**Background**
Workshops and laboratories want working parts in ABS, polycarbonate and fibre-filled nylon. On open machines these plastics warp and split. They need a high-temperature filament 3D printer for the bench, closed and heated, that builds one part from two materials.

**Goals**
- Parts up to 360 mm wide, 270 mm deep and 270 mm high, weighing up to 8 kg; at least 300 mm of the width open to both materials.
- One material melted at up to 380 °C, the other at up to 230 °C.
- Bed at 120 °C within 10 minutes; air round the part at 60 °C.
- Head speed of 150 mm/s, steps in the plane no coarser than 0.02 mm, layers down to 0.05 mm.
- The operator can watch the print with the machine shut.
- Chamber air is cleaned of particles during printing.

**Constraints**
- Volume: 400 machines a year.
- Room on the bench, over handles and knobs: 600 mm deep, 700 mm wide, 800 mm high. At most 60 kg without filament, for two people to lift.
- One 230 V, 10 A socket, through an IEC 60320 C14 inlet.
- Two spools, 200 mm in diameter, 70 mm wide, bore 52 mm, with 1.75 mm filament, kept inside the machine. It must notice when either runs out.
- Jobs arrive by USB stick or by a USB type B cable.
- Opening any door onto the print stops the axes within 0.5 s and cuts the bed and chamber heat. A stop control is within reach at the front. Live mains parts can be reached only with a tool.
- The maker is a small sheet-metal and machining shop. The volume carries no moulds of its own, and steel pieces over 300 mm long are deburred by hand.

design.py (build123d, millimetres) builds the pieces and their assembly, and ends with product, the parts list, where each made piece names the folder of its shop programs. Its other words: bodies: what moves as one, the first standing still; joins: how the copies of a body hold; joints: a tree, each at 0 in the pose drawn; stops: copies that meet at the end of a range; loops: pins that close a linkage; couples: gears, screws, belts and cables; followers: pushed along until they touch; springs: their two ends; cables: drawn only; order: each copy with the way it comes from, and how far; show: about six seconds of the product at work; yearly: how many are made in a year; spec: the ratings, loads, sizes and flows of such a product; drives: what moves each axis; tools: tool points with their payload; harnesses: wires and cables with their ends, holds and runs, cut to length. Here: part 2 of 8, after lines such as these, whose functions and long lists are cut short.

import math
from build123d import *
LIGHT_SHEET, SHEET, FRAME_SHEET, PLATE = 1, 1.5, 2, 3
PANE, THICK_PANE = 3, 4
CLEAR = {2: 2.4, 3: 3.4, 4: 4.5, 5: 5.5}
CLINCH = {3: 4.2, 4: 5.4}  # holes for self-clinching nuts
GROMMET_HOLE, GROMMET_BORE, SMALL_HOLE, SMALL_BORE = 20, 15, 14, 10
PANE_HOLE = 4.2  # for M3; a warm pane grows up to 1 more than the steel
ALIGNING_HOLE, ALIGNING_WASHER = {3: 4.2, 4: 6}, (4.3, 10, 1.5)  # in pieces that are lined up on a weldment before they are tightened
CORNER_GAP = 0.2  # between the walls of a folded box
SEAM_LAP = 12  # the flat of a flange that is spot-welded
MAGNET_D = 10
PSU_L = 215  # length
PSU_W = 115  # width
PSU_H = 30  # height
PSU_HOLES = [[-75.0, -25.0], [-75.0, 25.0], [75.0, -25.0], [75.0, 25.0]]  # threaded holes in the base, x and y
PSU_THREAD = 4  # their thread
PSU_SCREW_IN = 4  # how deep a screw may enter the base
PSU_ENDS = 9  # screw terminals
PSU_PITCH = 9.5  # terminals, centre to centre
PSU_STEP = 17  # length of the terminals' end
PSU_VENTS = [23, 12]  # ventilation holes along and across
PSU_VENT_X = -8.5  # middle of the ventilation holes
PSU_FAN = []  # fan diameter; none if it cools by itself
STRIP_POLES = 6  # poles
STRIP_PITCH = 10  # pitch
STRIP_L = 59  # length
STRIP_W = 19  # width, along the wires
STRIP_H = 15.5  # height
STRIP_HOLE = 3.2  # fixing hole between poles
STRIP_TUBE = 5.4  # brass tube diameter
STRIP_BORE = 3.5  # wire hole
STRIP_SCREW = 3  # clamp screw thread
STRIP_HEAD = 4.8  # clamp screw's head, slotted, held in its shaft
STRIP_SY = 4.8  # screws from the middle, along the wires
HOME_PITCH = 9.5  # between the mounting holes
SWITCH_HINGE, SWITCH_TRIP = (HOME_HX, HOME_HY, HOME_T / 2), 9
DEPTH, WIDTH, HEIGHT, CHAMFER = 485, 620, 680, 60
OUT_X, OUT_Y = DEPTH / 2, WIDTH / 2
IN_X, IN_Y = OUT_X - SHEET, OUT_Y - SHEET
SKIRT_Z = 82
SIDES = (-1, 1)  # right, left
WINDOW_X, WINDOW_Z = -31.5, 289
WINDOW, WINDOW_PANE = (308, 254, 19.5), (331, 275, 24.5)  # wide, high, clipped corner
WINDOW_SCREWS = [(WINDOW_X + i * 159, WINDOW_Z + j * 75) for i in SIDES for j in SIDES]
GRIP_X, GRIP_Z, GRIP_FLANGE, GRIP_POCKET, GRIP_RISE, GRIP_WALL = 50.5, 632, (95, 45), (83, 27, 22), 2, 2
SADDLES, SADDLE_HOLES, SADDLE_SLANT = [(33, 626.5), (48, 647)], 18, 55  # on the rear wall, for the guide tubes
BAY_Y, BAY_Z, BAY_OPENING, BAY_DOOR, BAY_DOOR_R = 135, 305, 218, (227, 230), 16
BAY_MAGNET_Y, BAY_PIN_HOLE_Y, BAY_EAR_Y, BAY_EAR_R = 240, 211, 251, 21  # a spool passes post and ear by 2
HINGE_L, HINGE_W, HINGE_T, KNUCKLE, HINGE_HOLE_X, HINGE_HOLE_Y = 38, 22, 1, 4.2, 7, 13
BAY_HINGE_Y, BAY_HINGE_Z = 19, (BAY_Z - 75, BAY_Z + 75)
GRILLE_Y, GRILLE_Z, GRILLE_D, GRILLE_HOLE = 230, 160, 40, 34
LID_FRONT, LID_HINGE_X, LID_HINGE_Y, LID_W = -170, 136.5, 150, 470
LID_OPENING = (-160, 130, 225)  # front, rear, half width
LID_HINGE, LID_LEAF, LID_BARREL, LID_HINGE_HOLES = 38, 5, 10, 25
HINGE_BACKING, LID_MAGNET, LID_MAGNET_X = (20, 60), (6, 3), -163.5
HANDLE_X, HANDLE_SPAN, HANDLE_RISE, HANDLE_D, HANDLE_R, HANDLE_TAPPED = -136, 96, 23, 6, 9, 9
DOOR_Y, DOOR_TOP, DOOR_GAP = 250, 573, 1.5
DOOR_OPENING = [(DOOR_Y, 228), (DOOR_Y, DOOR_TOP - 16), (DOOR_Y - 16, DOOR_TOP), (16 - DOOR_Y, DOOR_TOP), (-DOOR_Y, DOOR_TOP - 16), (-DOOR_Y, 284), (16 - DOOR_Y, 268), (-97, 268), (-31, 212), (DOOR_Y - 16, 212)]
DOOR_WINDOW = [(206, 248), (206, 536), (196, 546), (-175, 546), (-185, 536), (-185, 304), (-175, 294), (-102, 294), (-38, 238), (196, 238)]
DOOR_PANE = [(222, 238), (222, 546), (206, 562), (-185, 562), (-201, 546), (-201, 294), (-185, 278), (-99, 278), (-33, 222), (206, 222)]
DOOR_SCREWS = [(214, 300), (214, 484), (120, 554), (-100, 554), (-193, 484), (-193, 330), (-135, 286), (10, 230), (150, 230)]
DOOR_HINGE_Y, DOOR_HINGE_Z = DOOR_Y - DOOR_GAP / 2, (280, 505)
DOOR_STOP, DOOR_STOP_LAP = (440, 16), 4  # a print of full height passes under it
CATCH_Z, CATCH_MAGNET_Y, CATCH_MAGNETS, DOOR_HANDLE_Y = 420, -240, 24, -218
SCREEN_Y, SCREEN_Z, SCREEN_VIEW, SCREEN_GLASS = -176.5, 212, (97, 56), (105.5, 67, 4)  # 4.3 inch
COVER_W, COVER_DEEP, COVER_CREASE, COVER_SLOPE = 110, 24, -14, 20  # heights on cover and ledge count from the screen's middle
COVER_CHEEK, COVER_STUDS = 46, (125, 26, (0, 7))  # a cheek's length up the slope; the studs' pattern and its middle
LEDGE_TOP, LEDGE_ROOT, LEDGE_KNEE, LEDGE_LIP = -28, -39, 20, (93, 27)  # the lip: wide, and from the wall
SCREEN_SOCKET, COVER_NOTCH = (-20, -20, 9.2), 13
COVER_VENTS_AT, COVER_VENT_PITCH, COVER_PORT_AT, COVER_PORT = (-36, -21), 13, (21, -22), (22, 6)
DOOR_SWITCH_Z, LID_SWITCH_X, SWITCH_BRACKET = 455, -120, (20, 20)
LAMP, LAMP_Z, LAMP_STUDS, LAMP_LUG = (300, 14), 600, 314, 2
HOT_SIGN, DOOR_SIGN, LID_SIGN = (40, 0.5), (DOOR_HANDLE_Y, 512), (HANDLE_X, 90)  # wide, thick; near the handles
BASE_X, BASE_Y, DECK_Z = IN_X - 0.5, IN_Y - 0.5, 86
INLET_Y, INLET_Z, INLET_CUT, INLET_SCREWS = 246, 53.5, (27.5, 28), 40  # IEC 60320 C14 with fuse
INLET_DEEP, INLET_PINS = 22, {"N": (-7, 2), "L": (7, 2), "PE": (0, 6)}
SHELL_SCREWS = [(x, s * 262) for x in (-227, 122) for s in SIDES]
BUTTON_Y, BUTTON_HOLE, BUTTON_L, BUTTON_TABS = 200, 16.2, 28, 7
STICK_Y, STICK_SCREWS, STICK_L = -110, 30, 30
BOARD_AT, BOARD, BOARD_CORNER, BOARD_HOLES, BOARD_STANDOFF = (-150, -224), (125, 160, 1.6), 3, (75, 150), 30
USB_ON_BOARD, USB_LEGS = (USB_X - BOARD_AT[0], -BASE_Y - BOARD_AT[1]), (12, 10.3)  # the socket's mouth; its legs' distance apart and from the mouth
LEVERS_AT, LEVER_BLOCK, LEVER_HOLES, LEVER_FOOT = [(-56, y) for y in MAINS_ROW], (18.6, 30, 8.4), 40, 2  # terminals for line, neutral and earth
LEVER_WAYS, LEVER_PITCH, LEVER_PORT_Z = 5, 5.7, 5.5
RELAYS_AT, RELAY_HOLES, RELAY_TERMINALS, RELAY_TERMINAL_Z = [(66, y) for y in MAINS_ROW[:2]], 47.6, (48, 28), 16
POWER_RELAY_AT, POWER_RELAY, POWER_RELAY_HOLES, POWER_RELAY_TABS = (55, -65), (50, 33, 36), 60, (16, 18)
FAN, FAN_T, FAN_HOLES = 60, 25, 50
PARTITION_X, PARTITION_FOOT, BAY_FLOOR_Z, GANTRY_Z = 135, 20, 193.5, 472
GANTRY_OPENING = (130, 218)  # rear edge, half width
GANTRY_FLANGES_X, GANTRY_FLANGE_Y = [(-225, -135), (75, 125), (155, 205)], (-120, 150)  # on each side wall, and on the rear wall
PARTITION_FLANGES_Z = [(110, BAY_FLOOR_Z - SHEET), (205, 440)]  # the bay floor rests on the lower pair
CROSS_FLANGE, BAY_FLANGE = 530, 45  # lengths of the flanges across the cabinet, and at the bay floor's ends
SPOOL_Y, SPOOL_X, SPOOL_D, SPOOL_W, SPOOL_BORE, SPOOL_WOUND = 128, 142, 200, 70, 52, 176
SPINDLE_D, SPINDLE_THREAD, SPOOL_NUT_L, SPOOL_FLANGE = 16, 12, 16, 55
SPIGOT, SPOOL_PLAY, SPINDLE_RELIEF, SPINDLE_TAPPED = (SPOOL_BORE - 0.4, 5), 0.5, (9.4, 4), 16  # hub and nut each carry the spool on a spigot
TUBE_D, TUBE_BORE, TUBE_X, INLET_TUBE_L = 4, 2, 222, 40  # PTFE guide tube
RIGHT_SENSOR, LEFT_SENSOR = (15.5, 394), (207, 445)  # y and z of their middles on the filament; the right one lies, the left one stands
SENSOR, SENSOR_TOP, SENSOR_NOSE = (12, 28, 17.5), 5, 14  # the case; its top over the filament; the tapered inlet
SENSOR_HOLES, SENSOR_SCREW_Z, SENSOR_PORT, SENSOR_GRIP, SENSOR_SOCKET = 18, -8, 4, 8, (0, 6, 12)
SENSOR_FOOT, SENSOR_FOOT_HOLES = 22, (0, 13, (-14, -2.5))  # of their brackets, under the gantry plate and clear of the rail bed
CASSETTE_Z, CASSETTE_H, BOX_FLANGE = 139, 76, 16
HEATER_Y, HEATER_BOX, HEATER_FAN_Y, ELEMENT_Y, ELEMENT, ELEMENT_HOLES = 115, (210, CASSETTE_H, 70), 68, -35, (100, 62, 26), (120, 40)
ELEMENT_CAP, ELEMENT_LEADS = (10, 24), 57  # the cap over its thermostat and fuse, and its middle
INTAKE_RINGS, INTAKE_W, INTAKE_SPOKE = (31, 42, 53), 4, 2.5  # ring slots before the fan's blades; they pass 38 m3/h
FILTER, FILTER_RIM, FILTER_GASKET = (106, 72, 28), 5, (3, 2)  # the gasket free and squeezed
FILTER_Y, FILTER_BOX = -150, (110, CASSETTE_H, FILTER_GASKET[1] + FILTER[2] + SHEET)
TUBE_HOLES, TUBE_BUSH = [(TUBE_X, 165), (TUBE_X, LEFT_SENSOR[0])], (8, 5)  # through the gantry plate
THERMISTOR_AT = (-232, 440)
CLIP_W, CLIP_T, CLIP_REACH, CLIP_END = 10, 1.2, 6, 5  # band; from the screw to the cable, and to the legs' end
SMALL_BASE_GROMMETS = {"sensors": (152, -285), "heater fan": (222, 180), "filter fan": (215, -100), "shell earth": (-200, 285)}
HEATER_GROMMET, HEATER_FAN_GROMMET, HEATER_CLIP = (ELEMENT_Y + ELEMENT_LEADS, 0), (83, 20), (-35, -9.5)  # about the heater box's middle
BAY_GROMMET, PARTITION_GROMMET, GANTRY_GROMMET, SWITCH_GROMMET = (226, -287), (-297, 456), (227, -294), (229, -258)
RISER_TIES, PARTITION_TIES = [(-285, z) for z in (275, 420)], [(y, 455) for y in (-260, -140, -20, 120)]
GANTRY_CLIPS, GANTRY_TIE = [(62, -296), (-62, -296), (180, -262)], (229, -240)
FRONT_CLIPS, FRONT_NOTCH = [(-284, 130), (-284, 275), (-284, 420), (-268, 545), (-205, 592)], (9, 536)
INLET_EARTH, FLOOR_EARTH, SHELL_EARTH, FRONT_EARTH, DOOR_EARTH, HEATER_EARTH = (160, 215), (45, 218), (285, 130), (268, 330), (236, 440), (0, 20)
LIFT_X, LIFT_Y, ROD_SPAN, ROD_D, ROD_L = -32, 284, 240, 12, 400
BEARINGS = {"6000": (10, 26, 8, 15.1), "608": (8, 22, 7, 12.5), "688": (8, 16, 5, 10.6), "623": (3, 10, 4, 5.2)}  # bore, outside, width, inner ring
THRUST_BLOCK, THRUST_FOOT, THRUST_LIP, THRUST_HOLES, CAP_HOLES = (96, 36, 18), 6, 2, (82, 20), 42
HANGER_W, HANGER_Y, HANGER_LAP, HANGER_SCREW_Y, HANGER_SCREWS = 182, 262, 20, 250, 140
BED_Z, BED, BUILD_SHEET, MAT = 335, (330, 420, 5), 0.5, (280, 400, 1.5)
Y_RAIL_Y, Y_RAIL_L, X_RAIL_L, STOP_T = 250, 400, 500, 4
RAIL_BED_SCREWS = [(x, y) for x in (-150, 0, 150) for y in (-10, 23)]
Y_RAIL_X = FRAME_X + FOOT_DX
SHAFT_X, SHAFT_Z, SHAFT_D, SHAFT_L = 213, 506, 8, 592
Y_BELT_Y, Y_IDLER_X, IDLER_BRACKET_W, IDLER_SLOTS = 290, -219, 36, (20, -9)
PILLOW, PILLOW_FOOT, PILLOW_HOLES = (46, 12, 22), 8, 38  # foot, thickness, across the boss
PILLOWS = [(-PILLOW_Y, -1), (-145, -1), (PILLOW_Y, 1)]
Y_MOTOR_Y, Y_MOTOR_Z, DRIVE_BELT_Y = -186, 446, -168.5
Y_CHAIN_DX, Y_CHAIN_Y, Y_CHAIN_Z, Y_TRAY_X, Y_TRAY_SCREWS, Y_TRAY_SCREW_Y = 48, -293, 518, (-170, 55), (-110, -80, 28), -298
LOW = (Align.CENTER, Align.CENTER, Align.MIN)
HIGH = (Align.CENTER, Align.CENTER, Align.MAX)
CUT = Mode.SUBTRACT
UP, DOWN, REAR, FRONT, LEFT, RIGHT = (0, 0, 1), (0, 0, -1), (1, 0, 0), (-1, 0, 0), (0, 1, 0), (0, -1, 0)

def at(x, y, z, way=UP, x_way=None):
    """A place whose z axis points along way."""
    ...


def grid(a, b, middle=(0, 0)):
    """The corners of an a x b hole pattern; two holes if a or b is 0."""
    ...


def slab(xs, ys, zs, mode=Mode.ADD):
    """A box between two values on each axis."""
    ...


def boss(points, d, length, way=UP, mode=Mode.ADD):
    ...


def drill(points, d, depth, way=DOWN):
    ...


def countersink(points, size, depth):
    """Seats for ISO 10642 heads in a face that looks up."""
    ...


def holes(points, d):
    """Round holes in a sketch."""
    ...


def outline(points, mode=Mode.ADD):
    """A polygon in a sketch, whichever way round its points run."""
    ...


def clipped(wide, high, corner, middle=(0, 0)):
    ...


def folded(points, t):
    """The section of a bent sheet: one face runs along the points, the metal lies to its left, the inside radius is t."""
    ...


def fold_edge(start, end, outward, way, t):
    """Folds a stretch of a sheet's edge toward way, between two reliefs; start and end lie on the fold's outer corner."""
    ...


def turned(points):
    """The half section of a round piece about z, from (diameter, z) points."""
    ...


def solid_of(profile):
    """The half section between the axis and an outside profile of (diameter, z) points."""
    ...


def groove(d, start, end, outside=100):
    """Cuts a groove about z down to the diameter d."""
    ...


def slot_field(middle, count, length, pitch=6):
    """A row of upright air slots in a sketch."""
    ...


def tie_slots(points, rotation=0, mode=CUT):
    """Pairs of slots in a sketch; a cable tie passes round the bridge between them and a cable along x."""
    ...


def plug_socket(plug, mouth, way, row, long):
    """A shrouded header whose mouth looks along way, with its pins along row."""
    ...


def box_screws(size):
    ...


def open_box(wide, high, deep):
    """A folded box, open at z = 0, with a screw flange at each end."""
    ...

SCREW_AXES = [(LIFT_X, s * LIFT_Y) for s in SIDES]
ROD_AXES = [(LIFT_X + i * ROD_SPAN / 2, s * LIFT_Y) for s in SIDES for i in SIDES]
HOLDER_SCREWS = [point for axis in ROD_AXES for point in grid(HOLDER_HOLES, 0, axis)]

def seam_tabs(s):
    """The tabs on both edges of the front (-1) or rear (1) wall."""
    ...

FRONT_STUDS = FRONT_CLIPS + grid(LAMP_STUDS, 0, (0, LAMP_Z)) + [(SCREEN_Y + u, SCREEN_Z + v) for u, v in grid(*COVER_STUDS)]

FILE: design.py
def make_front_panel():
    """The front wall, the chamfer and the top's front edge in one sheet."""
    with BuildPart() as front:
        extrude(Plane.XZ * folded([(LID_OPENING[0], HEIGHT), (CHAMFER - OUT_X, HEIGHT), (-OUT_X, HEIGHT - CHAMFER), (-OUT_X, SKIRT_Z)], SHEET), IN_Y, both=True)
        seam_tabs(-1)
        with BuildSketch(Plane.YZ.offset(-OUT_X)):
            outline(DOOR_OPENING)
            with Locations(*[(DOOR_HINGE_Y + HINGE_HOLE_X, z + j * HINGE_HOLE_Y) for z in DOOR_HINGE_Z for j in SIDES]):
                Circle(CLINCH[3] / 2)
            with Locations(*FRONT_STUDS):
                Circle(3 / 2)
            with Locations(SHELL_EARTH, FRONT_EARTH):
                Circle(4 / 2)
            with Locations((SCREEN_Y, SCREEN_Z)):
                RectangleRounded(*SCREEN_VIEW, 2)
        extrude(amount=SHEET, mode=CUT)
    return front.part


def make_sill():
    with BuildPart() as sill:
        extrude(Plane.XZ * folded([(0, 20), (0, 0), (22, 0)], SHEET), IN_Y - 10, both=True)
        drill([(x + IN_X, y, SHEET) for x, y in SHELL_SCREWS if x < 0], CLEAR[4], SHEET)
    return sill.part


def make_partition():
    """The wall between chamber and spool bays. Its flanges are spot-welded to the sides and the gantry plate; two feet beside the bed take the screws into the base."""
    clear, relief, top = BED[1] / 2 + 12, (DECK_Z, DECK_Z + 3 * SHEET), GANTRY_Z - PLATE
    with BuildPart() as wall:
        extrude(Plane.XZ * folded([(-PARTITION_FOOT, DECK_Z), (SHEET, DECK_Z), (SHEET, top)], SHEET), IN_Y, both=True)
        slab((-PARTITION_FOOT, SHEET), (-clear, clear), relief, CUT)
        slab((0, SHEET), (2 * SHEET - clear, clear - 2 * SHEET), relief)
        fold_edge((0, -CROSS_FLANGE / 2, top), (0, CROSS_FLANGE / 2, top), UP, REAR, SHEET)
        for s in SIDES:
            for low, high in PARTITION_FLANGES_Z:
                fold_edge((0, s * IN_Y, low), (0, s * IN_Y, high), (0, s, 0), REAR, SHEET)
        with BuildSketch(Plane.YZ):
            with Locations(*grid(2 * SPOOL_Y, 0, (0, BAY_Z))):
                with PolarLocations(75, 6, 30, rotate=False):
                    RegularPolygon(24, 6)
                Circle(CLEAR[5] / 2)
            for y, size in ((HEATER_Y, HEATER_BOX), (FILTER_Y, FILTER_BOX)):
                with Locations((y, CASSETTE_Z)):
                    RectangleRounded(size[0] + 2 * BOX_FLANGE + 4, size[1] + 4, 2)
                    with Locations(*cassette_screws(size)):
                        Circle(CLINCH[3] / 2)
            for point, d in ((THERMISTOR_AT, CLEAR[4]), (PARTITION_GROMMET, SMALL_HOLE)):
                with Locations(point):
                    Circle(d / 2)
            tie_slots(PARTITION_TIES, mode=Mode.ADD)
            tie_slots(RISER_TIES, 90, Mode.ADD)
        extrude(amount=SHEET, mode=CUT)
        drill([(x - PARTITION_X, y, DECK_Z + SHEET) for x, y in SHELL_SCREWS if x > 0], CLEAR[4], SHEET)
    return wall.part


def make_bay_floor():
    """Its four flanges are spot-welded to partition, rear wall and sides."""
    deep = IN_X - PARTITION_X - SHEET
    with BuildPart() as floor:
        with BuildSketch():
            Rectangle(deep, 2 * IN_Y, align=(Align.MIN, Align.CENTER))
            for s in SIDES:  # filtered air rises past the spools
                slot_field((deep / 2, s * SPOOL_Y), 11, 80)
            for (x, y), d in ((BAY_GROMMET, GROMMET_HOLE), (SMALL_BASE_GROMMETS["sensors"], SMALL_HOLE)):
                holes([(x - PARTITION_X - SHEET, y)], d)
        extrude(amount=-SHEET)
        for s, x in zip(SIDES, (0, deep)):
            fold_edge((x, -CROSS_FLANGE / 2, 0), (x, CROSS_FLANGE / 2, 0), (s, 0, 0), DOWN, SHEET)
            fold_edge(((deep - BAY_FLANGE) / 2, s * IN_Y, 0), ((deep + BAY_FLANGE) / 2, s * IN_Y, 0), (0, s, 0), DOWN, SHEET)
    return floor.part


IDLER_SCREWS = [(Y_IDLER_X + i * IDLER_SLOTS[0] / 2, s * (Y_BELT_Y + IDLER_SLOTS[1])) for s in SIDES for i in SIDES]
PILLOW_SCREWS = [(SHAFT_X + i * PILLOW_HOLES / 2, y - s * PILLOW[1] / 2) for y, s in PILLOWS for i in SIDES]
HOUSING_SCREWS = [point for axis in SCREW_AXES for point in grid(CAP_HOLES, 0, axis)]
RAIL_AXES, HANGER_HOLES = grid(0, 2 * Y_RAIL_Y, (Y_RAIL_X, 0)), grid(HANGER_SCREWS, 2 * HANGER_SCREW_Y, (LIFT_X, 0))
RAIL_BED_HOLES = [(Y_RAIL_X + x, s * (Y_RAIL_Y - y)) for s in SIDES for x, y in RAIL_BED_SCREWS]
SENSOR_SEATS = [(RIGHT_SENSOR[0], RIGHT_SENSOR[1] + SENSOR_SCREW_Z), (LEFT_SENSOR[0] - SENSOR_SCREW_Z, LEFT_SENSOR[1])]  # y and z midway between each sensor's screws
SENSOR_BRACKET_X = TUBE_X - SENSOR[0] / 2
SENSOR_FOOT_SCREWS = [(SENSOR_BRACKET_X + u, y + v) for y, _ in SENSOR_SEATS for u, v in grid(*SENSOR_FOOT_HOLES)]


def make_gantry_plate():
    """One plate carries the rails' beds, the cross shaft and the tops of rods and screws. It is spot-welded only by its flanges and to the partition's, and so stays flat."""
    with BuildPart() as plate:
        with BuildSketch():
            Rectangle(2 * IN_X, 2 * IN_Y)
            with Locations((GANTRY_OPENING[0], 0)):
                RectangleRounded(DEPTH, 2 * GANTRY_OPENING[1], 6, align=(Align.MAX, Align.CENTER), mode=CUT)
            with Locations((-IN_X, 0)):  # clear of the door and the lamp's lead
                Rectangle(2 * FRONT_NOTCH[0], FRONT_NOTCH[1], mode=CUT)
            with Locations((SHAFT_X, DRIVE_BELT_Y)):
                RectangleRounded(24, 14, 3, mode=CUT)
            holes(RAIL_BED_HOLES + [(x, Y_TRAY_SCREW_Y) for x in Y_TRAY_SCREWS] + GANTRY_CLIPS + SENSOR_FOOT_SCREWS, 3)
            holes(HOLDER_SCREWS + HOUSING_SCREWS + PILLOW_SCREWS + IDLER_SCREWS, 4)
            holes(ROD_AXES, ROD_D + 4)
            holes(SCREW_AXES, BEARINGS["608"][1] + 4)  # the shell is lowered and lifted over the top bearings
            holes(HANGER_HOLES, 14)  # room over the hangers' screws
            holes(TUBE_HOLES + [SWITCH_GROMMET], TUBE_BUSH[0])
            holes([GANTRY_GROMMET], GROMMET_HOLE)
            tie_slots([GANTRY_TIE], 90)
        extrude(amount=-PLATE)
        fold_edge(*[(IN_X, y, 0) for y in GANTRY_FLANGE_Y], REAR, DOWN, PLATE)
        for s in SIDES:
            for front, rear in GANTRY_FLANGES_X:
                fold_edge((front, s * IN_Y, 0), (rear, s * IN_Y, 0), (0, s, 0), DOWN, PLATE)
    return plate.part


def sensor_bracket(z, below, screws_at):
    """An angle that hangs from the gantry plate; the sensor lies against x = 0, with the origin between its screws."""
    top = GANTRY_Z - PLATE - z
    with BuildPart() as bracket:
        extrude(Plane.XZ * folded([(0, -below), (0, top), (-SENSOR_FOOT, top)], FRAME_SHEET), SENSOR[1] / 2, both=True)
        drill([(0, *point) for point in screws_at], 3, FRAME_SHEET, FRONT)
        drill([(*point, top) for point in grid(*SENSOR_FOOT_HOLES)], CLEAR[3], FRAME_SHEET)
    return bracket.part


def make_right_sensor_bracket():
    return sensor_bracket(SENSOR_SEATS[0][1], SENSOR[2] - SENSOR_TOP + SENSOR_SCREW_Z, grid(SENSOR_HOLES, 0))


def make_left_sensor_bracket():
    return sensor_bracket(SENSOR_SEATS[1][1], SENSOR[1] / 2, grid(0, SENSOR_HOLES))


def switch_bracket(wall):
    """An angle whose foot is spot-welded to the shell at y = wall; the origin lies between the switch's screws."""
    wide, foot = SWITCH_BRACKET
    with BuildPart() as bracket:
        extrude(Plane.YZ * folded([(wall, -foot), (wall, 0), (-4, 0)], SHEET), wide / 2, both=True)
        drill([(*point, 0) for point in grid(HOME_PITCH, 0)], 2, SHEET)
    return bracket.part


def make_door_switch_bracket():
    return switch_bracket(SWITCH_TRIP)


def make_lid_switch_bracket():
    return switch_bracket(SWITCH_TRIP - SHEET)


def make_door_stop():
    with BuildPart() as strip:
        with BuildSketch():
            RectangleRounded(*DOOR_STOP, 3)
        extrude(amount=SHEET)
    return strip.part


def make_catch_plate():
    with BuildPart() as plate:
        with BuildSketch():
            with Locations((-9, 0)):
                RectangleRounded(38, 44, 4)
            holes(grid(0, CATCH_MAGNETS), MAGNET_D + 0.1)
        extrude(amount=PLATE)
    return plate.part


# ======== Panes, doors and fittings


def make_side_pane():
    with BuildPart() as pane:
        with BuildSketch():
            outline(clipped(*WINDOW_PANE))
            holes([(x - WINDOW_X, z - WINDOW_Z) for x, z in WINDOW_SCREWS], PANE_HOLE)
        extrude(amount=PANE)
    return pane.part


def make_spool_door():
    """Its hinges are at -x, its magnet at +x."""
    with BuildPart() as door:
        with BuildSketch():
            RectangleRounded(*BAY_DOOR, BAY_DOOR_R)
            holes([(BAY_HINGE_Y + HINGE_HOLE_X - BAY_Y, z - BAY_Z + j * HINGE_HOLE_Y) for z in BAY_HINGE_Z for j in SIDES], CLEAR[3])
            holes([(BAY_MAGNET_Y - BAY_Y, 0)], MAGNET_D + 0.1)
            holes([(BAY_PIN_HOLE_Y - BAY_Y, 0)], CLEAR[3])
        extrude(amount=PANE)
    return door.part


def make_lid():
    """The origin lies under the hinges' axis."""
    with BuildPart() as lid:
        with BuildSketch():
            with Locations((-1, 0)):
                RectangleRounded(LID_HINGE_X - 1 - LID_FRONT, LID_W, 12, align=(Align.MAX, Align.CENTER))
            holes([(-LID_HINGE_HOLES / 2, s * LID_HINGE_Y + j * LID_HINGE_HOLES / 2) for s in SIDES for j in SIDES], CLEAR[4])
            holes(grid(0, HANDLE_SPAN, (HANDLE_X - LID_HINGE_X, 0)), CLEAR[3])
            holes(grid(0, 2 * LID_HINGE_Y, (LID_MAGNET_X - LID_HINGE_X, 0)), LID_MAGNET[0] + 0.1)
        extrude(amount=THICK_PANE)
    return lid.part


def make_hinge_packer():
    with BuildPart() as packer:
        with BuildSketch():
            RectangleRounded(14, LID_HINGE, 3)
            holes(grid(0, LID_HINGE_HOLES), CLEAR[4])
        extrude(amount=THICK_PANE)
    return packer.part


def make_door_pad():
    """It stands a spool door's magnet off the steel, so that a finger opens the door."""
    with BuildPart() as pad:
        Cone(4.2, MAGNET_D / 2, HINGE_T, align=HIGH)
    return pad.part


def make_hinge_backing():
    """It spreads the hinge's torque and the nuts' pressure over the lid's underside; the origin lies between its holes."""
    with BuildPart() as backing:
        with BuildSketch():
            with Locations((5, 0)):
                RectangleRounded(*HINGE_BACKING, 4, align=(Align.MAX, Align.CENTER))
            holes(grid(0, LID_HINGE_HOLES), CLEAR[4])
        extrude(amount=-SHEET)
    return backing.part


def make_door_leaf():
    with BuildPart() as leaf:
        with BuildSketch():
            outline(DOOR_OPENING)
            offset(amount=-DOOR_GAP, kind=Kind.INTERSECTION)
            outline(DOOR_WINDOW, CUT)
            holes(DOOR_SCREWS + grid(0, HANDLE_SPAN, (DOOR_HANDLE_Y, CATCH_Z)), CLEAR[3])
            holes([(DOOR_HINGE_Y - HINGE_HOLE_X, z + j * HINGE_HOLE_Y) for z in DOOR_HINGE_Z for j in SIDES], CLINCH[3])
            holes([DOOR_EARTH], 4)
        extrude(amount=SHEET)
    return leaf.part


def make_door_pane():
    with BuildPart() as pane:
        with BuildSketch():
            outline(DOOR_PANE)
            holes(DOOR_SCREWS, PANE_HOLE)
        extrude(amount=THICK_PANE)
    return pane.part


def make_hot_sign():
    """The triangle that warns of hot surfaces; it sticks to z = 0, with its tip toward +y."""
    wide, thick = HOT_SIGN
    with BuildPart() as sign:
        with BuildSketch() as face:
            outline([(-wide / 2, -0.3 * wide), (wide / 2, -0.3 * wide), (0, 0.57 * wide)])
            fillet(face.vertices(), 2)
        extrude(amount=thick)
    return sign.part


def make_handle():
    half = HANDLE_SPAN / 2
    with BuildPart() as handle:
        with BuildLine(Plane.YZ):
            FilletPolyline((-half, 0), (-half, HANDLE_RISE), (half, HANDLE_RISE), (half, 0), radius=HANDLE_R)
        with BuildSketch(), Locations((0, -half)):
            Circle(HANDLE_D / 2)
        sweep()
        drill([(0, -half, 0), (0, half, 0)], 3, HANDLE_TAPPED, UP)
    return handle.part


def make_grip():
    """A snap-in recessed pull; its flange lies on z = 0 and its floor sweeps out at the bottom."""
    wide, high, deep = GRIP_POCKET
    top, bottom = GRIP_RISE + high / 2, GRIP_RISE - high / 2
    with BuildPart() as grip:
        with BuildSketch():
            RectangleRounded(*GRIP_FLANGE, 5)
        extrude(amount=GRIP_WALL)
        fillet(grip.edges().group_by(Axis.Z)[-1], 1)
        slab((-wide / 2 - GRIP_WALL, wide / 2 + GRIP_WALL), (bottom - GRIP_WALL, top + GRIP_WALL), (0, -deep - GRIP_WALL))
        with BuildSketch(Plane.YZ):
            with BuildLine():
                Polyline((bottom, GRIP_WALL), (top, GRIP_WALL), (top, -deep), (top - 7, -deep))
                RadiusArc((top - 7, -deep), (bottom, GRIP_WALL), 45)
            make_face()
        extrude(amount=wide / 2, both=True, mode=CUT)
        with BuildSketch(Plane.XZ):  # barbs
            for s in SIDES:
                edge = s * (wide / 2 + GRIP_WALL)
                outline([(edge, -SHEET), (edge + s * 0.8, -SHEET), (edge, -SHEET - 5)])
        extrude(amount=6, both=True)
        with BuildSketch(Plane.YZ):  # the lift presses this long barb home behind the sheet
            outline([(top + GRIP_WALL, -SHEET), (top + GRIP_WALL + 0.8, -SHEET), (top + GRIP_WALL, -SHEET - 5)])
        extrude(amount=30, both=True)
    return grip.part


def make_grille():
    """A snap-in round vent."""
    neck = GRILLE_HOLE - 0.2
    with BuildPart() as grille:
        revolve(turned([(0, 0), (neck - 3, 0), (neck - 3, -7), (neck - 0.6, -7), (neck + 1.2, -SHEET), (neck, -SHEET), (neck, 0), (GRILLE_D, 0), (GRILLE_D, 1), (GRILLE_D - 3, 2.5), (32, 2.5), (31, 1.8), (0, 1.8)]), Axis.Z)
        with PolarLocations(13, 12):
            Hole(1.25)
    return grille.part


def butt_leaf(side, knuckles):
    """One leaf of a butt hinge lying open on z = 0; its pin runs along y."""
    r = KNUCKLE / 2
    with BuildPart() as leaf:
        slab((side * (r + 0.2), side * HINGE_W / 2), (-HINGE_L / 2, HINGE_L / 2), (0, HINGE_T))
        for start, end in knuckles:
            slab((0, side * (r + 0.2)), (start, end), (0, HINGE_T))
            boss([(0, start, r)], KNUCKLE, end - start, LEFT)
        drill([(side * HINGE_HOLE_X, j * HINGE_HOLE_Y, HINGE_T) for j in SIDES], CLEAR[3], HINGE_T)
    return leaf.part


def make_hinge_fixed_leaf():
    with BuildPart() as leaf:
        add(butt_leaf(-1, [(-HINGE_L / 2, -9.1), (9.1, HINGE_L / 2)]))
        boss([(0, -HINGE_L / 2, KNUCKLE / 2)], 2, HINGE_L, LEFT)
    return leaf.part


def make_hinge_moving_leaf():
    with BuildPart() as leaf:
        add(butt_leaf(1, [(-9, 9)]))
        drill([(0, -HINGE_L / 2, KNUCKLE / 2)], 2.1, HINGE_L, LEFT)
    return leaf.part


def friction_leaf(side, knuckles):
    r = LID_BARREL / 2
    with BuildPart() as leaf:
        slab((side * (r + 0.3), side * 19.5), (-LID_HINGE / 2, LID_HINGE / 2), (0, LID_LEAF))
        fillet(leaf.edges().filter_by(Axis.Z).group_by(Axis.X)[-(side > 0)], 3)
        for start, end in knuckles:
            slab((0, side * (r + 0.3)), (start, end), (0, LID_LEAF))
            boss([(0, start, r)], LID_BARREL, end - start, LEFT)
        countersink([(side * LID_HINGE_HOLES / 2, j * LID_HINGE_HOLES / 2, LID_LEAF) for j in SIDES], 4, LID_LEAF)
    return leaf.part


def make_lid_hinge_fixed_leaf():
    with BuildPart() as leaf:
        add(friction_leaf(1, [(-LID_HINGE / 2, -10), (10, LID_HINGE / 2)]))
        boss([(0, -LID_HINGE / 2, LID_BARREL / 2)], 5, LID_HINGE, LEFT)
    return leaf.part


def make_lid_hinge_moving_leaf():
    with BuildPart() as leaf:
        add(friction_leaf(-1, [(-9.9, 9.9)]))
        drill([(0, -LID_HINGE / 2, LID_BARREL / 2)], 5.04, LID_HINGE, LEFT)
    return leaf.part


# ======== Spool bays, heater, filter and screen


HUB_FLANGE_T = SPOOL_X - SPOOL_PLAY - PARTITION_X - SHEET
HUB_L, SPINDLE_L = HUB_FLANGE_T + SPIGOT[1], SPOOL_W + 2 * (SPOOL_PLAY - SPIGOT[1])
SPINDLE_END = SPINDLE_L + SPIGOT[1] + SPOOL_NUT_L - 1
SPINDLE_STUD = [(SPINDLE_THREAD - 3, SPINDLE_END), (SPINDLE_THREAD, SPINDLE_END - 1.5), (SPINDLE_THREAD, SPINDLE_L), (SPINDLE_D - 0.6, SPINDLE_L), (SPINDLE_D, SPINDLE_L - 0.3)]
SPOOL_HUB = [(SPIGOT[0] - 3, HUB_L), (SPIGOT[0], HUB_L - 1.5), (SPIGOT[0], HUB_FLANGE_T), (SPOOL_FLANGE, HUB_FLANGE_T), (SPOOL_FLANGE, 0)]
SPOOL_NUT = [(25, SPOOL_NUT_L), (28, SPOOL_NUT_L - 1.5), (28, 4), (SPOOL_FLANGE - 2, 4), (SPOOL_FLANGE, 3), (SPOOL_FLANGE, 0)]
NUT_SPIGOT = [(SPIGOT[0] - 3, -SPIGOT[1]), (SPIGOT[0], 1.5 - SPIGOT[1]), (SPIGOT[0], 0)]


def make_spindle():
    """One screw through partition and hub draws it tight; the spool nut runs up to its shoulder."""
    with BuildPart() as spindle:
        revolve(solid_of([*SPINDLE_STUD, (SPINDLE_D, 0)]), Axis.Z)
        groove(SPINDLE_RELIEF[0], SPINDLE_L, SPINDLE_L + SPINDLE_RELIEF[1])
        drill([(0, 0, 0)], 5, SPINDLE_TAPPED, UP)
    return spindle.part


def make_spool_hub():
    with BuildPart() as hub:
        revolve(solid_of(SPOOL_HUB), Axis.Z)
        Hole(CLEAR[5] / 2)
    return hub.part


def make_spool_nut():
    with BuildPart() as nut:
        revolve(solid_of(SPOOL_NUT + NUT_SPIGOT[::-1]), Axis.Z)
        Hole(SPINDLE_THREAD / 2)
    return nut.part


def make_spool():
    cheek, wound = 3, SPOOL_WOUND
    with BuildPart() as spool:
        revolve(turned([(SPOOL_BORE, 0), (SPOOL_D, 0), (SPOOL_D, cheek), (wound, cheek), (wound, SPOOL_W - cheek), (SPOOL_D, SPOOL_W - cheek), (SPOOL_D, SPOOL_W), (SPOOL_BORE, SPOOL_W)]), Axis.Z)
        with GridLocations(0, SPOOL_D - 9, 1, 2):  # the filament's end is tucked in here
            Hole(1.5)
    return spool.part


def make_run_out_sensor():
    """The filament runs along the y axis, in at the tapered nose and out at the collet; each grips a guide tube."""
    wide, long, high = SENSOR
    tip, outlet = -long / 2 - SENSOR_NOSE, long / 2 + SENSOR_PORT
    with BuildPart() as sensor:
        with Locations((0, 0, SENSOR_TOP)):
            Box(wide, long, high, align=HIGH)
        fillet(sensor.edges().filter_by(Axis.X), 1)
        boss([(0, -long / 2 - SENSOR_PORT, 0)], 8, long + 2 * SENSOR_PORT, LEFT)
        with Locations(at(0, -long / 2 - 1, 0, RIGHT)):
            Cylinder(SENSOR_TOP, SENSOR_PORT - 1, align=LOW)
        with Locations(at(0, tip, 0, LEFT)):
            Cone(TUBE_D / 2 + 0.5, SENSOR_TOP, SENSOR_NOSE - SENSOR_PORT, align=LOW)
        plug_socket("JST XH 2", SENSOR_SOCKET, UP, LEFT, SENSOR_SOCKET[2] - SENSOR_TOP)
        drill([(0, tip, 0)], TUBE_BORE + 0.5, outlet - tip, LEFT)
        for y, way in ((tip, LEFT), (outlet, RIGHT)):
            drill([(0, y, 0)], TUBE_D, SENSOR_GRIP, way)
        drill([(wide / 2, *point) for point in grid(SENSOR_HOLES, 0, (0, SENSOR_SCREW_Z))], CLEAR[3], wide, FRONT)
    return sensor.part


def make_tube_saddle():
    """It straps a guide tube, which runs along y, to the wall."""
    with BuildPart() as saddle:
        with BuildSketch():
            SlotOverall(SADDLE_HOLES + 7, 7)
            holes(grid(SADDLE_HOLES, 0), CLEAR[3])
        extrude(amount=2 * CLIP_T)
        for wall, mode in ((2 * CLIP_T, Mode.ADD), (0, CUT)):
            with BuildSketch(Plane.XZ):
                Rectangle(TUBE_D + 2 * wall, TUBE_D / 2, align=(Align.CENTER, Align.MIN))
                with Locations((0, TUBE_D / 2)):
                    Circle(TUBE_D / 2 + wall)
                Rectangle(SADDLE_HOLES, TUBE_D, align=(Align.CENTER, Align.MAX), mode=CUT)
            extrude(amount=7 / 2, both=True, mode=mode)
    return saddle.part


def make_thermistor():
    """An air probe on an M4 stud; its hexagon bears on z = 0."""
    with BuildPart() as probe:
        with BuildSketch():
            RegularPolygon(7 / 2, 6, major_radius=False)
        extrude(amount=4)
        revolve(turned([(0, 9), (4, 9), (4, -6), (3, -6.5), (3, -15), (2, -16), (0, -16)]), Axis.Z)
    return probe.part


def make_lamp():
    """An LED bar in a corner profile; its back lies on z = 0 and it shines toward -y and +z."""
    long, side = LAMP
    with BuildPart() as lamp:
        with BuildSketch(Plane.YZ):
            outline([(-side / 2, 0), (side / 2, 0), (side / 2, side), (side / 2 - 3, side), (-side / 2, 3)])
        extrude(amount=long / 2, both=True)
        with BuildSketch():
            SlotOverall(LAMP_STUDS + 10, 10)
            holes(grid(LAMP_STUDS, 0), CLEAR[3])
        extrude(amount=LAMP_LUG)
    return lamp.part


def cassette_screws(size):
    return grid(size[0] + 2 * BOX_FLANGE + 18, size[1] - 10)


def cassette_blank(size):
    with BuildSketch() as face:
        RectangleRounded(size[0] + 2 * BOX_FLANGE + 30, size[1] + 16, 4)
        holes(cassette_screws(size) + box_screws(size), CLEAR[3])
    return face.sketch

def make_heater_plate():
    with BuildSketch() as intake:
        for d in reversed(INTAKE_RINGS):
            Circle((d + INTAKE_W) / 2)
            Circle((d - INTAKE_W) / 2, mode=CUT)
        with PolarLocations(0, 2, angular_range=180):
            Rectangle(FAN, INTAKE_SPOKE, mode=CUT)
    with BuildPart() as plate:
        with BuildSketch():
            add(cassette_blank(HEATER_BOX))
            with Locations((HEATER_FAN_Y, 0)):
                add(intake.sketch, mode=CUT)
            slot_field((ELEMENT_Y, 0), 16, ELEMENT[1] - 6)
            holes(grid(FAN_HOLES, FAN_HOLES, (HEATER_FAN_Y, 0)) + grid(*ELEMENT_HOLES, (ELEMENT_Y, 0)), CLEAR[4])
        extrude(amount=-SHEET)
    return plate.part


def make_heater_box():
    with BuildPart() as box:
        add(open_box(*HEATER_BOX))
        for point, d in ((HEATER_GROMMET, GROMMET_HOLE), (HEATER_FAN_GROMMET, SMALL_HOLE), (HEATER_EARTH, 4), (HEATER_CLIP, 3)):
            drill([(*point, HEATER_BOX[2])], d, SHEET)
    return box.part


def make_chamber_element():
    wide, high, deep = ELEMENT
    with BuildPart() as element:
        Box(wide + 4, high + 4, deep, align=LOW)
        Box(ELEMENT_HOLES[0] + 10, high - 8, 3, align=LOW)
        with Locations((ELEMENT_LEADS, 0)):
            Box(*ELEMENT_CAP, deep, align=LOW)
        with GridLocations(4, 20, 25, 3):  # air ways between the fins
            Box(3, 15, deep, align=LOW, mode=CUT)
        drill([(*point, 3) for point in grid(*ELEMENT_HOLES)], CLEAR[4], 3)
    return element.part


def make_filter_plate():
    with BuildPart() as plate:
        with BuildSketch():
            add(cassette_blank(FILTER_BOX))
            slot_field((0, 0), 16, CASSETTE_H - 18)
        extrude(amount=-SHEET)
    return plate.part


def make_filter_box():
    with BuildPart() as box:
        add(open_box(*FILTER_BOX))
        drill([(0, 0, FILTER_BOX[2])], FAN - 4, SHEET)
        drill([(*point, FILTER_BOX[2]) for point in grid(FAN_HOLES, FAN_HOLES)], 3, SHEET)
    return box.part


def make_filter():
    wide, high, deep = FILTER
    with BuildPart() as cartridge:
        Box(wide, high, deep, align=LOW)
        chamfer(cartridge.edges().group_by(Axis.Z)[-1], SHEET)
        with Locations((0, 0, 0), (0, 0, deep)):  # the pleated pack lies back in its frame
            Box(wide - 2 * FILTER_RIM, high - 2 * FILTER_RIM, 10, mode=CUT)
    return cartridge.part


def make_filter_gasket():
    with BuildPart() as gasket:
        with BuildSketch():
            Rectangle(*FILTER[:2])
            offset(amount=-FILTER_RIM, mode=CUT)
        extrude(amount=FILTER_GASKET[0])
    return gasket.part


def make_screen():
    """The adhesive rim of its glass lies on z = 0, behind the front panel."""
    with BuildPart() as screen:
        Box(*SCREEN_GLASS, align=LOW)
        with Locations((0, -10, SCREEN_GLASS[2])):
            Box(80, 40, 1.6, align=LOW)
        plug_socket("JST XH 4", SCREEN_SOCKET, FRONT, LEFT, 7)
    return screen.part


def make_screen_cover():
    """A wedge on the wall z = 0, with y up: a sloped face, an upright band under it, and two cheeks with a flange each."""
    t, x, slant = LIGHT_SHEET, COVER_W / 2, math.radians(COVER_SLOPE)
    slope = Plane((0, COVER_CREASE, COVER_DEEP), x_dir=REAR, z_dir=(0, math.sin(slant), math.cos(slant)))
    foot = LEDGE_TOP + CORNER_GAP

    def on_slope(up, under=0):
        return tuple(slope.from_local_coords((0, up, -under)))[1:]

    low, high = on_slope(0, 3 * t), on_slope(COVER_CHEEK, 3 * t)
    with BuildPart() as cover:
        extrude(Plane.YZ * folded([on_slope((COVER_DEEP - t - CORNER_GAP) / math.sin(slant)), on_slope(0), (foot, COVER_DEEP)], t), x - 2 * t, both=True)
        across = Plane((0, *on_slope(COVER_CHEEK)), x_dir=REAR, z_dir=-slope.y_dir)
        extrude(across * folded([(x, -3 * t), (x, 0), (-x, 0), (-x, -3 * t)], t), COVER_CHEEK - 2 * t, dir=across.z_dir)
        with BuildSketch(Plane.YZ.offset(-x), Plane.YZ.offset(x - t)):
            outline([low, high, (high[0], 0), (foot, 0), (foot, low[1])])
        extrude(amount=t)
        for s in SIDES:
            fold_edge((s * (x - t), COVER_CREASE, 0), (s * (x - t), high[0], 0), DOWN, (s, 0, 0), t)
        drill([(*point, t) for point in grid(*COVER_STUDS)], ALIGNING_HOLE[3], t)
        slab((-x, t - x), (foot, COVER_CREASE), (0, COVER_NOTCH), CUT)  # cable way
        with BuildSketch(Plane.XY.offset(COVER_DEEP)):
            with Locations(COVER_VENTS_AT), GridLocations(COVER_VENT_PITCH, 0, 3, 1):
                Circle(CLEAR[4] / 2)
            with Locations(COVER_PORT_AT):
                RectangleRounded(*COVER_PORT, 0.5)
        extrude(amount=-t, mode=CUT)
    return cover.part


def make_screen_ledge():
    """It is spot-welded to the wall z = 0, closes the screen cover from below, and stands out under its band."""
    t, (wide, reach) = LIGHT_SHEET, LEDGE_LIP
    with BuildPart() as ledge:
        extrude(Plane.YZ * folded([(LEDGE_ROOT - SEAM_LAP - t, 0), (LEDGE_ROOT, 0), (LEDGE_TOP, LEDGE_KNEE), (LEDGE_TOP, reach)], t), COVER_W / 2, both=True)
        for s in SIDES:
            slab((s * wide / 2, s * COVER_W), (LEDGE_ROOT, 0), (COVER_DEEP, reach), CUT)
    return ledge.part


def axial_fan(side, deep, pitch, hole):
    """It blows toward -z, where the struts hold the motor."""
    with BuildPart() as fan:
        with BuildSketch():
            RectangleRounded(side, side, side / 15)
            Circle(side / 2 - 1.2, mode=CUT)
            holes(grid(pitch, pitch), hole)
        extrude(amount=deep)
        Cylinder(side / 4, deep - 1, align=LOW)
        with PolarLocations(0, 2, angular_range=180):
            Box(side - 1, side / 20, deep / 8, align=LOW)
        with Locations((0, 0, 0.55 * deep)), PolarLocations(0.32 * side, 7):
            Box(0.24 * side, 0.8, 0.7 * deep, rotation=(35, 0, 0))
    return fan.part


def make_fan():
    return axial_fan(FAN, FAN_T, FAN_HOLES, 4.3)


def make_grommet(hole, bore):
    """Its tapered lip is pushed through the hole."""
    flange, lip = hole + 5, hole + 2
    with BuildPart() as grommet:
        revolve(turned([(bore, 2), (flange, 2), (flange, 0), (hole, 0), (hole, -SHEET), (lip, -SHEET), (hole - 1, -SHEET - 2), (bore, -SHEET - 2)]), Axis.Z)
        fillet(grommet.edges().group_by(Axis.Z)[-1], 1)
    return grommet.part


def make_snap_bush(hole, bore):
    """It guards the edge of a hole in the gantry plate."""
    neck = hole - 0.2
    with BuildPart() as bush:
        revolve(turned([(bore, 0.5), (bore + 2, 1.5), (hole + 3, 1.5), (hole + 3, 0), (neck, 0), (neck, -PLATE), (neck + 1, -PLATE), (neck - 0.6, -PLATE - 4), (bore, -PLATE - 4)]), Axis.Z)
    return bush.part


def make_clip(d):
    """A P-clip, drawn shut; the origin lies under its screw and the cable runs along y on the +x side."""
    middle = (d / 2 + CLIP_REACH, d / 2 + CLIP_T)
    with BuildPart() as clip:
        with BuildSketch(Plane.XZ):
            outline([(-CLIP_END, 0), (middle[0], 0), (middle[0], 2 * CLIP_T), (-CLIP_END, 2 * CLIP_T)])
            with Locations(middle):
                Circle(d / 2 + CLIP_T)
                Circle(d / 2, mode=CUT)
        extrude(amount=CLIP_W / 2, both=True)
        fillet(clip.edges().filter_by(Axis.Z).group_by(Axis.X)[0], 4)
        Hole(CLEAR[3] / 2)
    return clip.part


# ======== Electrics in the base


def make_controller():
    with BuildPart() as board:
        with BuildSketch():
            RectangleRounded(*BOARD[:2], BOARD_CORNER)
            holes(grid(*BOARD_HOLES), 3.2)
            holes(grid(USB_LEGS[0], 0, (USB_ON_BOARD[0], USB_ON_BOARD[1] + USB_LEGS[1])), 2.3)
        extrude(amount=BOARD[2])
    return board.part


def make_board_standoff():
    with BuildPart() as standoff:
        with BuildSketch():
            RegularPolygon(5.5 / 2, 6, major_radius=False)
        extrude(amount=BOARD_STANDOFF)
        drill([(0, 0, 0)], 3, 8, UP)
        drill([(0, 0, BOARD_STANDOFF)], 3, 8)
    return standoff.part


def make_usb_socket():
    """USB type B; its mouth lies on z = 0."""
    with BuildPart() as socket:
        Box(12, 11, 16, align=HIGH)
        with BuildSketch():
            outline([(-4.2, -3.9), (4.2, -3.9), (4.2, 2.4), (2.7, 3.9), (-2.7, 3.9), (-4.2, 2.4)])
            Rectangle(5.4, 3.2, mode=CUT)
        extrude(amount=-9, mode=CUT)
    return socket.part


def make_stick_socket():  # USB type A
    with BuildPart() as socket:
        with BuildSketch():
            SlotOverall(STICK_SCREWS + 9, 11)
            holes(grid(STICK_SCREWS, 0), 3)
        extrude(amount=-8)
        Box(19, 11, 30, align=HIGH)
        Box(12.5, 5.1, 9, align=HIGH, mode=CUT)
        slab((-5.5, 5.5), (0.3, 2.1), (-9, -0.5))
    return socket.part


def make_start_button():
    with BuildPart() as button:
        revolve(turned([(0, 2.5), (12, 2.5), (12, 1), (13, 1), (13, 2), (16.5, 2), (18, 1), (18, 0), (16, 0), (16, -16), (14, -16), (14, -BUTTON_L), (0, -BUTTON_L)]), Axis.Z)
        with Locations((0, 0, -BUTTON_L)), GridLocations(BUTTON_TABS, BUTTON_TABS, 2, 2):  # tabs 2.8 x 0.5
            Box(0.5, 2.8, 7, align=HIGH)
    return button.part


def make_stop_button():
    """A mushroom head that stays in when it is struck, and is turned to let go."""
    with BuildPart() as button:
        revolve(solid_of([(30, 21), (30, 12), (14, 9), (14, 5), (20, 5), (20, 0), (16, 0), (16, -16), (14, -16), (14, -BUTTON_L)]), Axis.Z)
        fillet(button.edges().filter_by(GeomType.CIRCLE).group_by(Axis.Z)[-1], 4)
        with Locations((0, 0, -BUTTON_L)), GridLocations(BUTTON_TABS, 0, 2, 1):  # tabs 2.8 x 0.5
            Box(0.5, 2.8, 7, align=HIGH)
    return button.part


def make_inlet():
    """IEC 60320 C14 over a fuse drawer; the flange's back lies on z = 0."""
    with BuildPart() as inlet:
        with BuildSketch():
            RectangleRounded(30, 31, 2)
            SlotOverall(INLET_SCREWS + 9, 9)
            holes(grid(INLET_SCREWS, 0), CLEAR[3])
        extrude(amount=3)
        with BuildSketch():
            RectangleRounded(INLET_CUT[0] - 0.4, INLET_CUT[1] - 0.4, 2)
        extrude(amount=-INLET_DEEP)
        with BuildSketch(Plane.XY.offset(3)):
            outline([(-12.2, -4), (12.2, -4), (12.2, 7.5), (7.2, 12.5), (-7.2, 12.5), (-12.2, 7.5)])
        extrude(amount=-17, mode=CUT)
        with BuildSketch(Plane.XY.offset(3)), Locations((0, -9.5)):  # the drawer's seam
            Rectangle(25, 8)
            Rectangle(24, 7, mode=CUT)
        extrude(amount=-1, mode=CUT)
        with Locations(*[(*pin, -14) for pin in INLET_PINS.values()]):
            Box(2, 4, 14, align=LOW)
            Box(0.8, 6.3, 16, align=HIGH)
    return inlet.part


def make_psu_supply():
    edge = PSU_L / 2 - PSU_STEP  # the cover ends here, the terminals begin
    side = -PSU_W / 2 + 3 + PSU_ENDS * PSU_PITCH / 2  # middle of the terminals
    low = Align.CENTER, Align.CENTER, Align.MIN
    with BuildPart() as supply:
        with Locations((-PSU_STEP / 2, 0, 0)):
            Box(PSU_L - PSU_STEP, PSU_W, PSU_H, align=low)
        Box(PSU_L, PSU_W, 1.5, align=low)
        with Locations((edge + PSU_STEP / 2 - 1, side, 0)):
            Box(PSU_STEP - 2, PSU_ENDS * PSU_PITCH + 1.5, PSU_H - 13, align=low)
        with Locations(*[(edge + PSU_STEP / 2 - 1, side + (k - PSU_ENDS / 2) * PSU_PITCH, 0) for k in range(PSU_ENDS + 1)]):
            Box(PSU_STEP - 2, 1.5, PSU_H - 5, align=low)
        with Locations(*[(edge + PSU_STEP / 2, side + (k + 0.5 - PSU_ENDS / 2) * PSU_PITCH, PSU_H - 13) for k in range(PSU_ENDS)]):
            Cylinder(PSU_PITCH * 0.35, 2.5, align=low)  # terminal screws
        with Locations(*[(edge + PSU_STEP / 2, side + (k + 0.5 - PSU_ENDS / 2) * PSU_PITCH, PSU_H - 10.5) for k in range(PSU_ENDS)]):
            Box(PSU_PITCH * 0.6, 1, 1.6, mode=Mode.SUBTRACT)
        with Locations(Location((edge, PSU_W / 2 - 5, PSU_H / 2), (0, 90, 0))):
            Cylinder(2.5, 4, align=low)  # trims the output voltage
        with BuildSketch(Plane.XY.offset(PSU_H)), Locations((PSU_VENT_X, 0)), GridLocations(8, 8, *PSU_VENTS):
            RegularPolygon(3, 6)
        extrude(amount=-1, mode=Mode.SUBTRACT)
        for fan in PSU_FAN:
            with BuildSketch(Plane.XY.offset(PSU_H)):
                with Locations((-PSU_L / 2 + fan / 2 + 8, 0)):
                    for r in (1, 0.78, 0.56):
                        Circle(r * fan / 2)
                        Circle(r * fan / 2 - 4, mode=Mode.SUBTRACT)
                    Rectangle(fan, 3, mode=Mode.SUBTRACT)
                    Rectangle(3, fan, mode=Mode.SUBTRACT)
            extrude(amount=-1, mode=Mode.SUBTRACT)
        with Locations(*[(x, y, 0) for x, y in PSU_HOLES]):
            Cylinder(PSU_THREAD / 2, PSU_SCREW_IN, align=low, mode=Mode.SUBTRACT)
    return supply.part


def make_psu_terminal_cover():
    edge = PSU_L / 2 - PSU_STEP
    with BuildPart() as cover:
        with Locations((edge + 0.3, -PSU_W / 2 + 3 + PSU_ENDS * PSU_PITCH / 2, PSU_H - 0.5)):
            Box(PSU_STEP - 0.3, PSU_ENDS * PSU_PITCH + 1.5, 1.2, align=(Align.MIN, Align.CENTER, Align.MAX))
        with Locations((PSU_L / 2, -PSU_W / 2 + 3 + PSU_ENDS * PSU_PITCH / 2, PSU_H - 0.5)):
            Box(1.2, PSU_ENDS * PSU_PITCH + 1.5, 7, align=(Align.MAX, Align.CENTER, Align.MAX))
    return cover.part


def make_solid_state_relay():
    with BuildPart() as relay:
        Box(60, 45, 23, align=LOW)
        with Locations((0, 0, 3)), GridLocations(RELAY_HOLES + 4, 0, 2, 1):
            Box(14, 10, 20, align=LOW, mode=CUT)
        with Locations((0, 0, RELAY_TERMINAL_Z)), GridLocations(*RELAY_TERMINALS, 2, 2):  # terminals
            Box(12, 12, 7, align=LOW, mode=CUT)
            Cylinder(3.5, 3, align=LOW)
        drill([(*point, 3) for point in grid(RELAY_HOLES, 0)], CLEAR[4], 3)
    return relay.part


def make_power_relay():
    with BuildPart() as relay:
        Box(*POWER_RELAY, align=LOW)
        Box(POWER_RELAY_HOLES + 8, 14, 2, align=LOW)
        with Locations((0, 0, POWER_RELAY[2])), GridLocations(*POWER_RELAY_TABS, 3, 2):  # contacts out, contacts in, coil
            Box(0.8, 6.3, 9, align=LOW)
        drill([(*point, 2) for point in grid(POWER_RELAY_HOLES, 0)], CLEAR[3], 2)
    return relay.part


def make_lever_terminal():
    """Five joined spring clamps in a carrier; the wires enter from +x."""
    deep, wide, high = LEVER_BLOCK
    with BuildPart() as terminal:
        with BuildSketch():
            RectangleRounded(deep, LEVER_HOLES + 8, 3)
            holes(grid(0, LEVER_HOLES), CLEAR[3])
        extrude(amount=LEVER_FOOT)
        Box(deep, wide, LEVER_FOOT + high, align=LOW)
        with GridLocations(0, LEVER_PITCH, 1, LEVER_WAYS):
            slab((-deep / 2, deep / 4), (-2.2, 2.2), (high, LEVER_FOOT + high + 0.6))
            drill([(deep / 2, 0, LEVER_PORT_Z)], 4, 11, FRONT)
    return terminal.part


def make_strip_housing():
    mid = 1.2 + STRIP_TUBE / 2
    with BuildPart() as housing:
        with BuildSketch():
            Rectangle(STRIP_L - 2, STRIP_HOLE + 2.4)  # the web that joins the poles
        extrude(amount=2.5)
        with GridLocations(STRIP_PITCH, 1, STRIP_POLES, 1):
            Box(STRIP_PITCH - 1, STRIP_W, mid + STRIP_TUBE / 2 + 0.8, align=(Align.CENTER, Align.CENTER, Align.MIN))
            with Locations((0, -STRIP_SY), (0, STRIP_SY)):
                Cylinder(STRIP_HEAD / 2 + 1.05, STRIP_H, align=(Align.CENTER, Align.CENTER, Align.MIN))
        with GridLocations(STRIP_PITCH, 1, STRIP_POLES - 1, 1):
            Cylinder(STRIP_HOLE / 2, 3 * STRIP_H, mode=Mode.SUBTRACT)  # for the fixing screws, whose heads sit between the towers
        with GridLocations(STRIP_PITCH, 1, STRIP_POLES, 1):
            with Locations(Location((0, 0, mid), (90, 0, 0))):
                Cylinder(STRIP_TUBE / 2 + 0.03, STRIP_W + 1, mode=Mode.SUBTRACT)
            with Locations((0, -STRIP_SY, mid), (0, STRIP_SY, mid)):
                Cylinder(STRIP_SCREW / 2 + 0.5, STRIP_H, align=(Align.CENTER, Align.CENTER, Align.MIN), mode=Mode.SUBTRACT)
            with Locations((0, -STRIP_SY, mid + STRIP_TUBE / 2), (0, STRIP_SY, mid + STRIP_TUBE / 2)):
                Cylinder(STRIP_HEAD / 2 + 0.25, STRIP_H, align=(Align.CENTER, Align.CENTER, Align.MIN), mode=Mode.SUBTRACT)  # room for the head to come down
    return housing.part


def make_strip_tubes():
    with BuildPart() as tubes:
        with GridLocations(STRIP_PITCH, 1, STRIP_POLES, 1):
            with Locations(Location((0, 0, 1.2 + STRIP_TUBE / 2), (90, 0, 0))):
                Cylinder(STRIP_TUBE / 2, STRIP_W - 4)
                Cylinder(STRIP_BORE / 2, STRIP_W, mode=Mode.SUBTRACT)
            with Locations((0, -STRIP_SY, 1.2 + STRIP_TUBE / 2), (0, STRIP_SY, 1.2 + STRIP_TUBE / 2)):
                Cylinder(STRIP_SCREW / 2 + 0.03, STRIP_H, align=(Align.CENTER, Align.CENTER, Align.MIN), mode=Mode.SUBTRACT)
    return tubes.part


def make_strip_screws():
    tip = 1.2 + STRIP_TUBE / 2 + STRIP_BORE / 2
    with BuildPart() as screws:
        with GridLocations(STRIP_PITCH, 1, STRIP_POLES, 1):
            with Locations((0, -STRIP_SY, tip), (0, STRIP_SY, tip)):
                Cylinder(STRIP_SCREW / 2, STRIP_H - 1.5 - tip, align=(Align.CENTER, Align.CENTER, Align.MIN))
            with Locations((0, -STRIP_SY, STRIP_H - 1.5), (0, STRIP_SY, STRIP_H - 1.5)):
                Cylinder(STRIP_HEAD / 2, 0.7 * STRIP_SCREW, align=(Align.CENTER, Align.CENTER, Align.MAX))
                Box(STRIP_HEAD + 1, 0.8, 1.8, mode=Mode.SUBTRACT)
    return screws.part
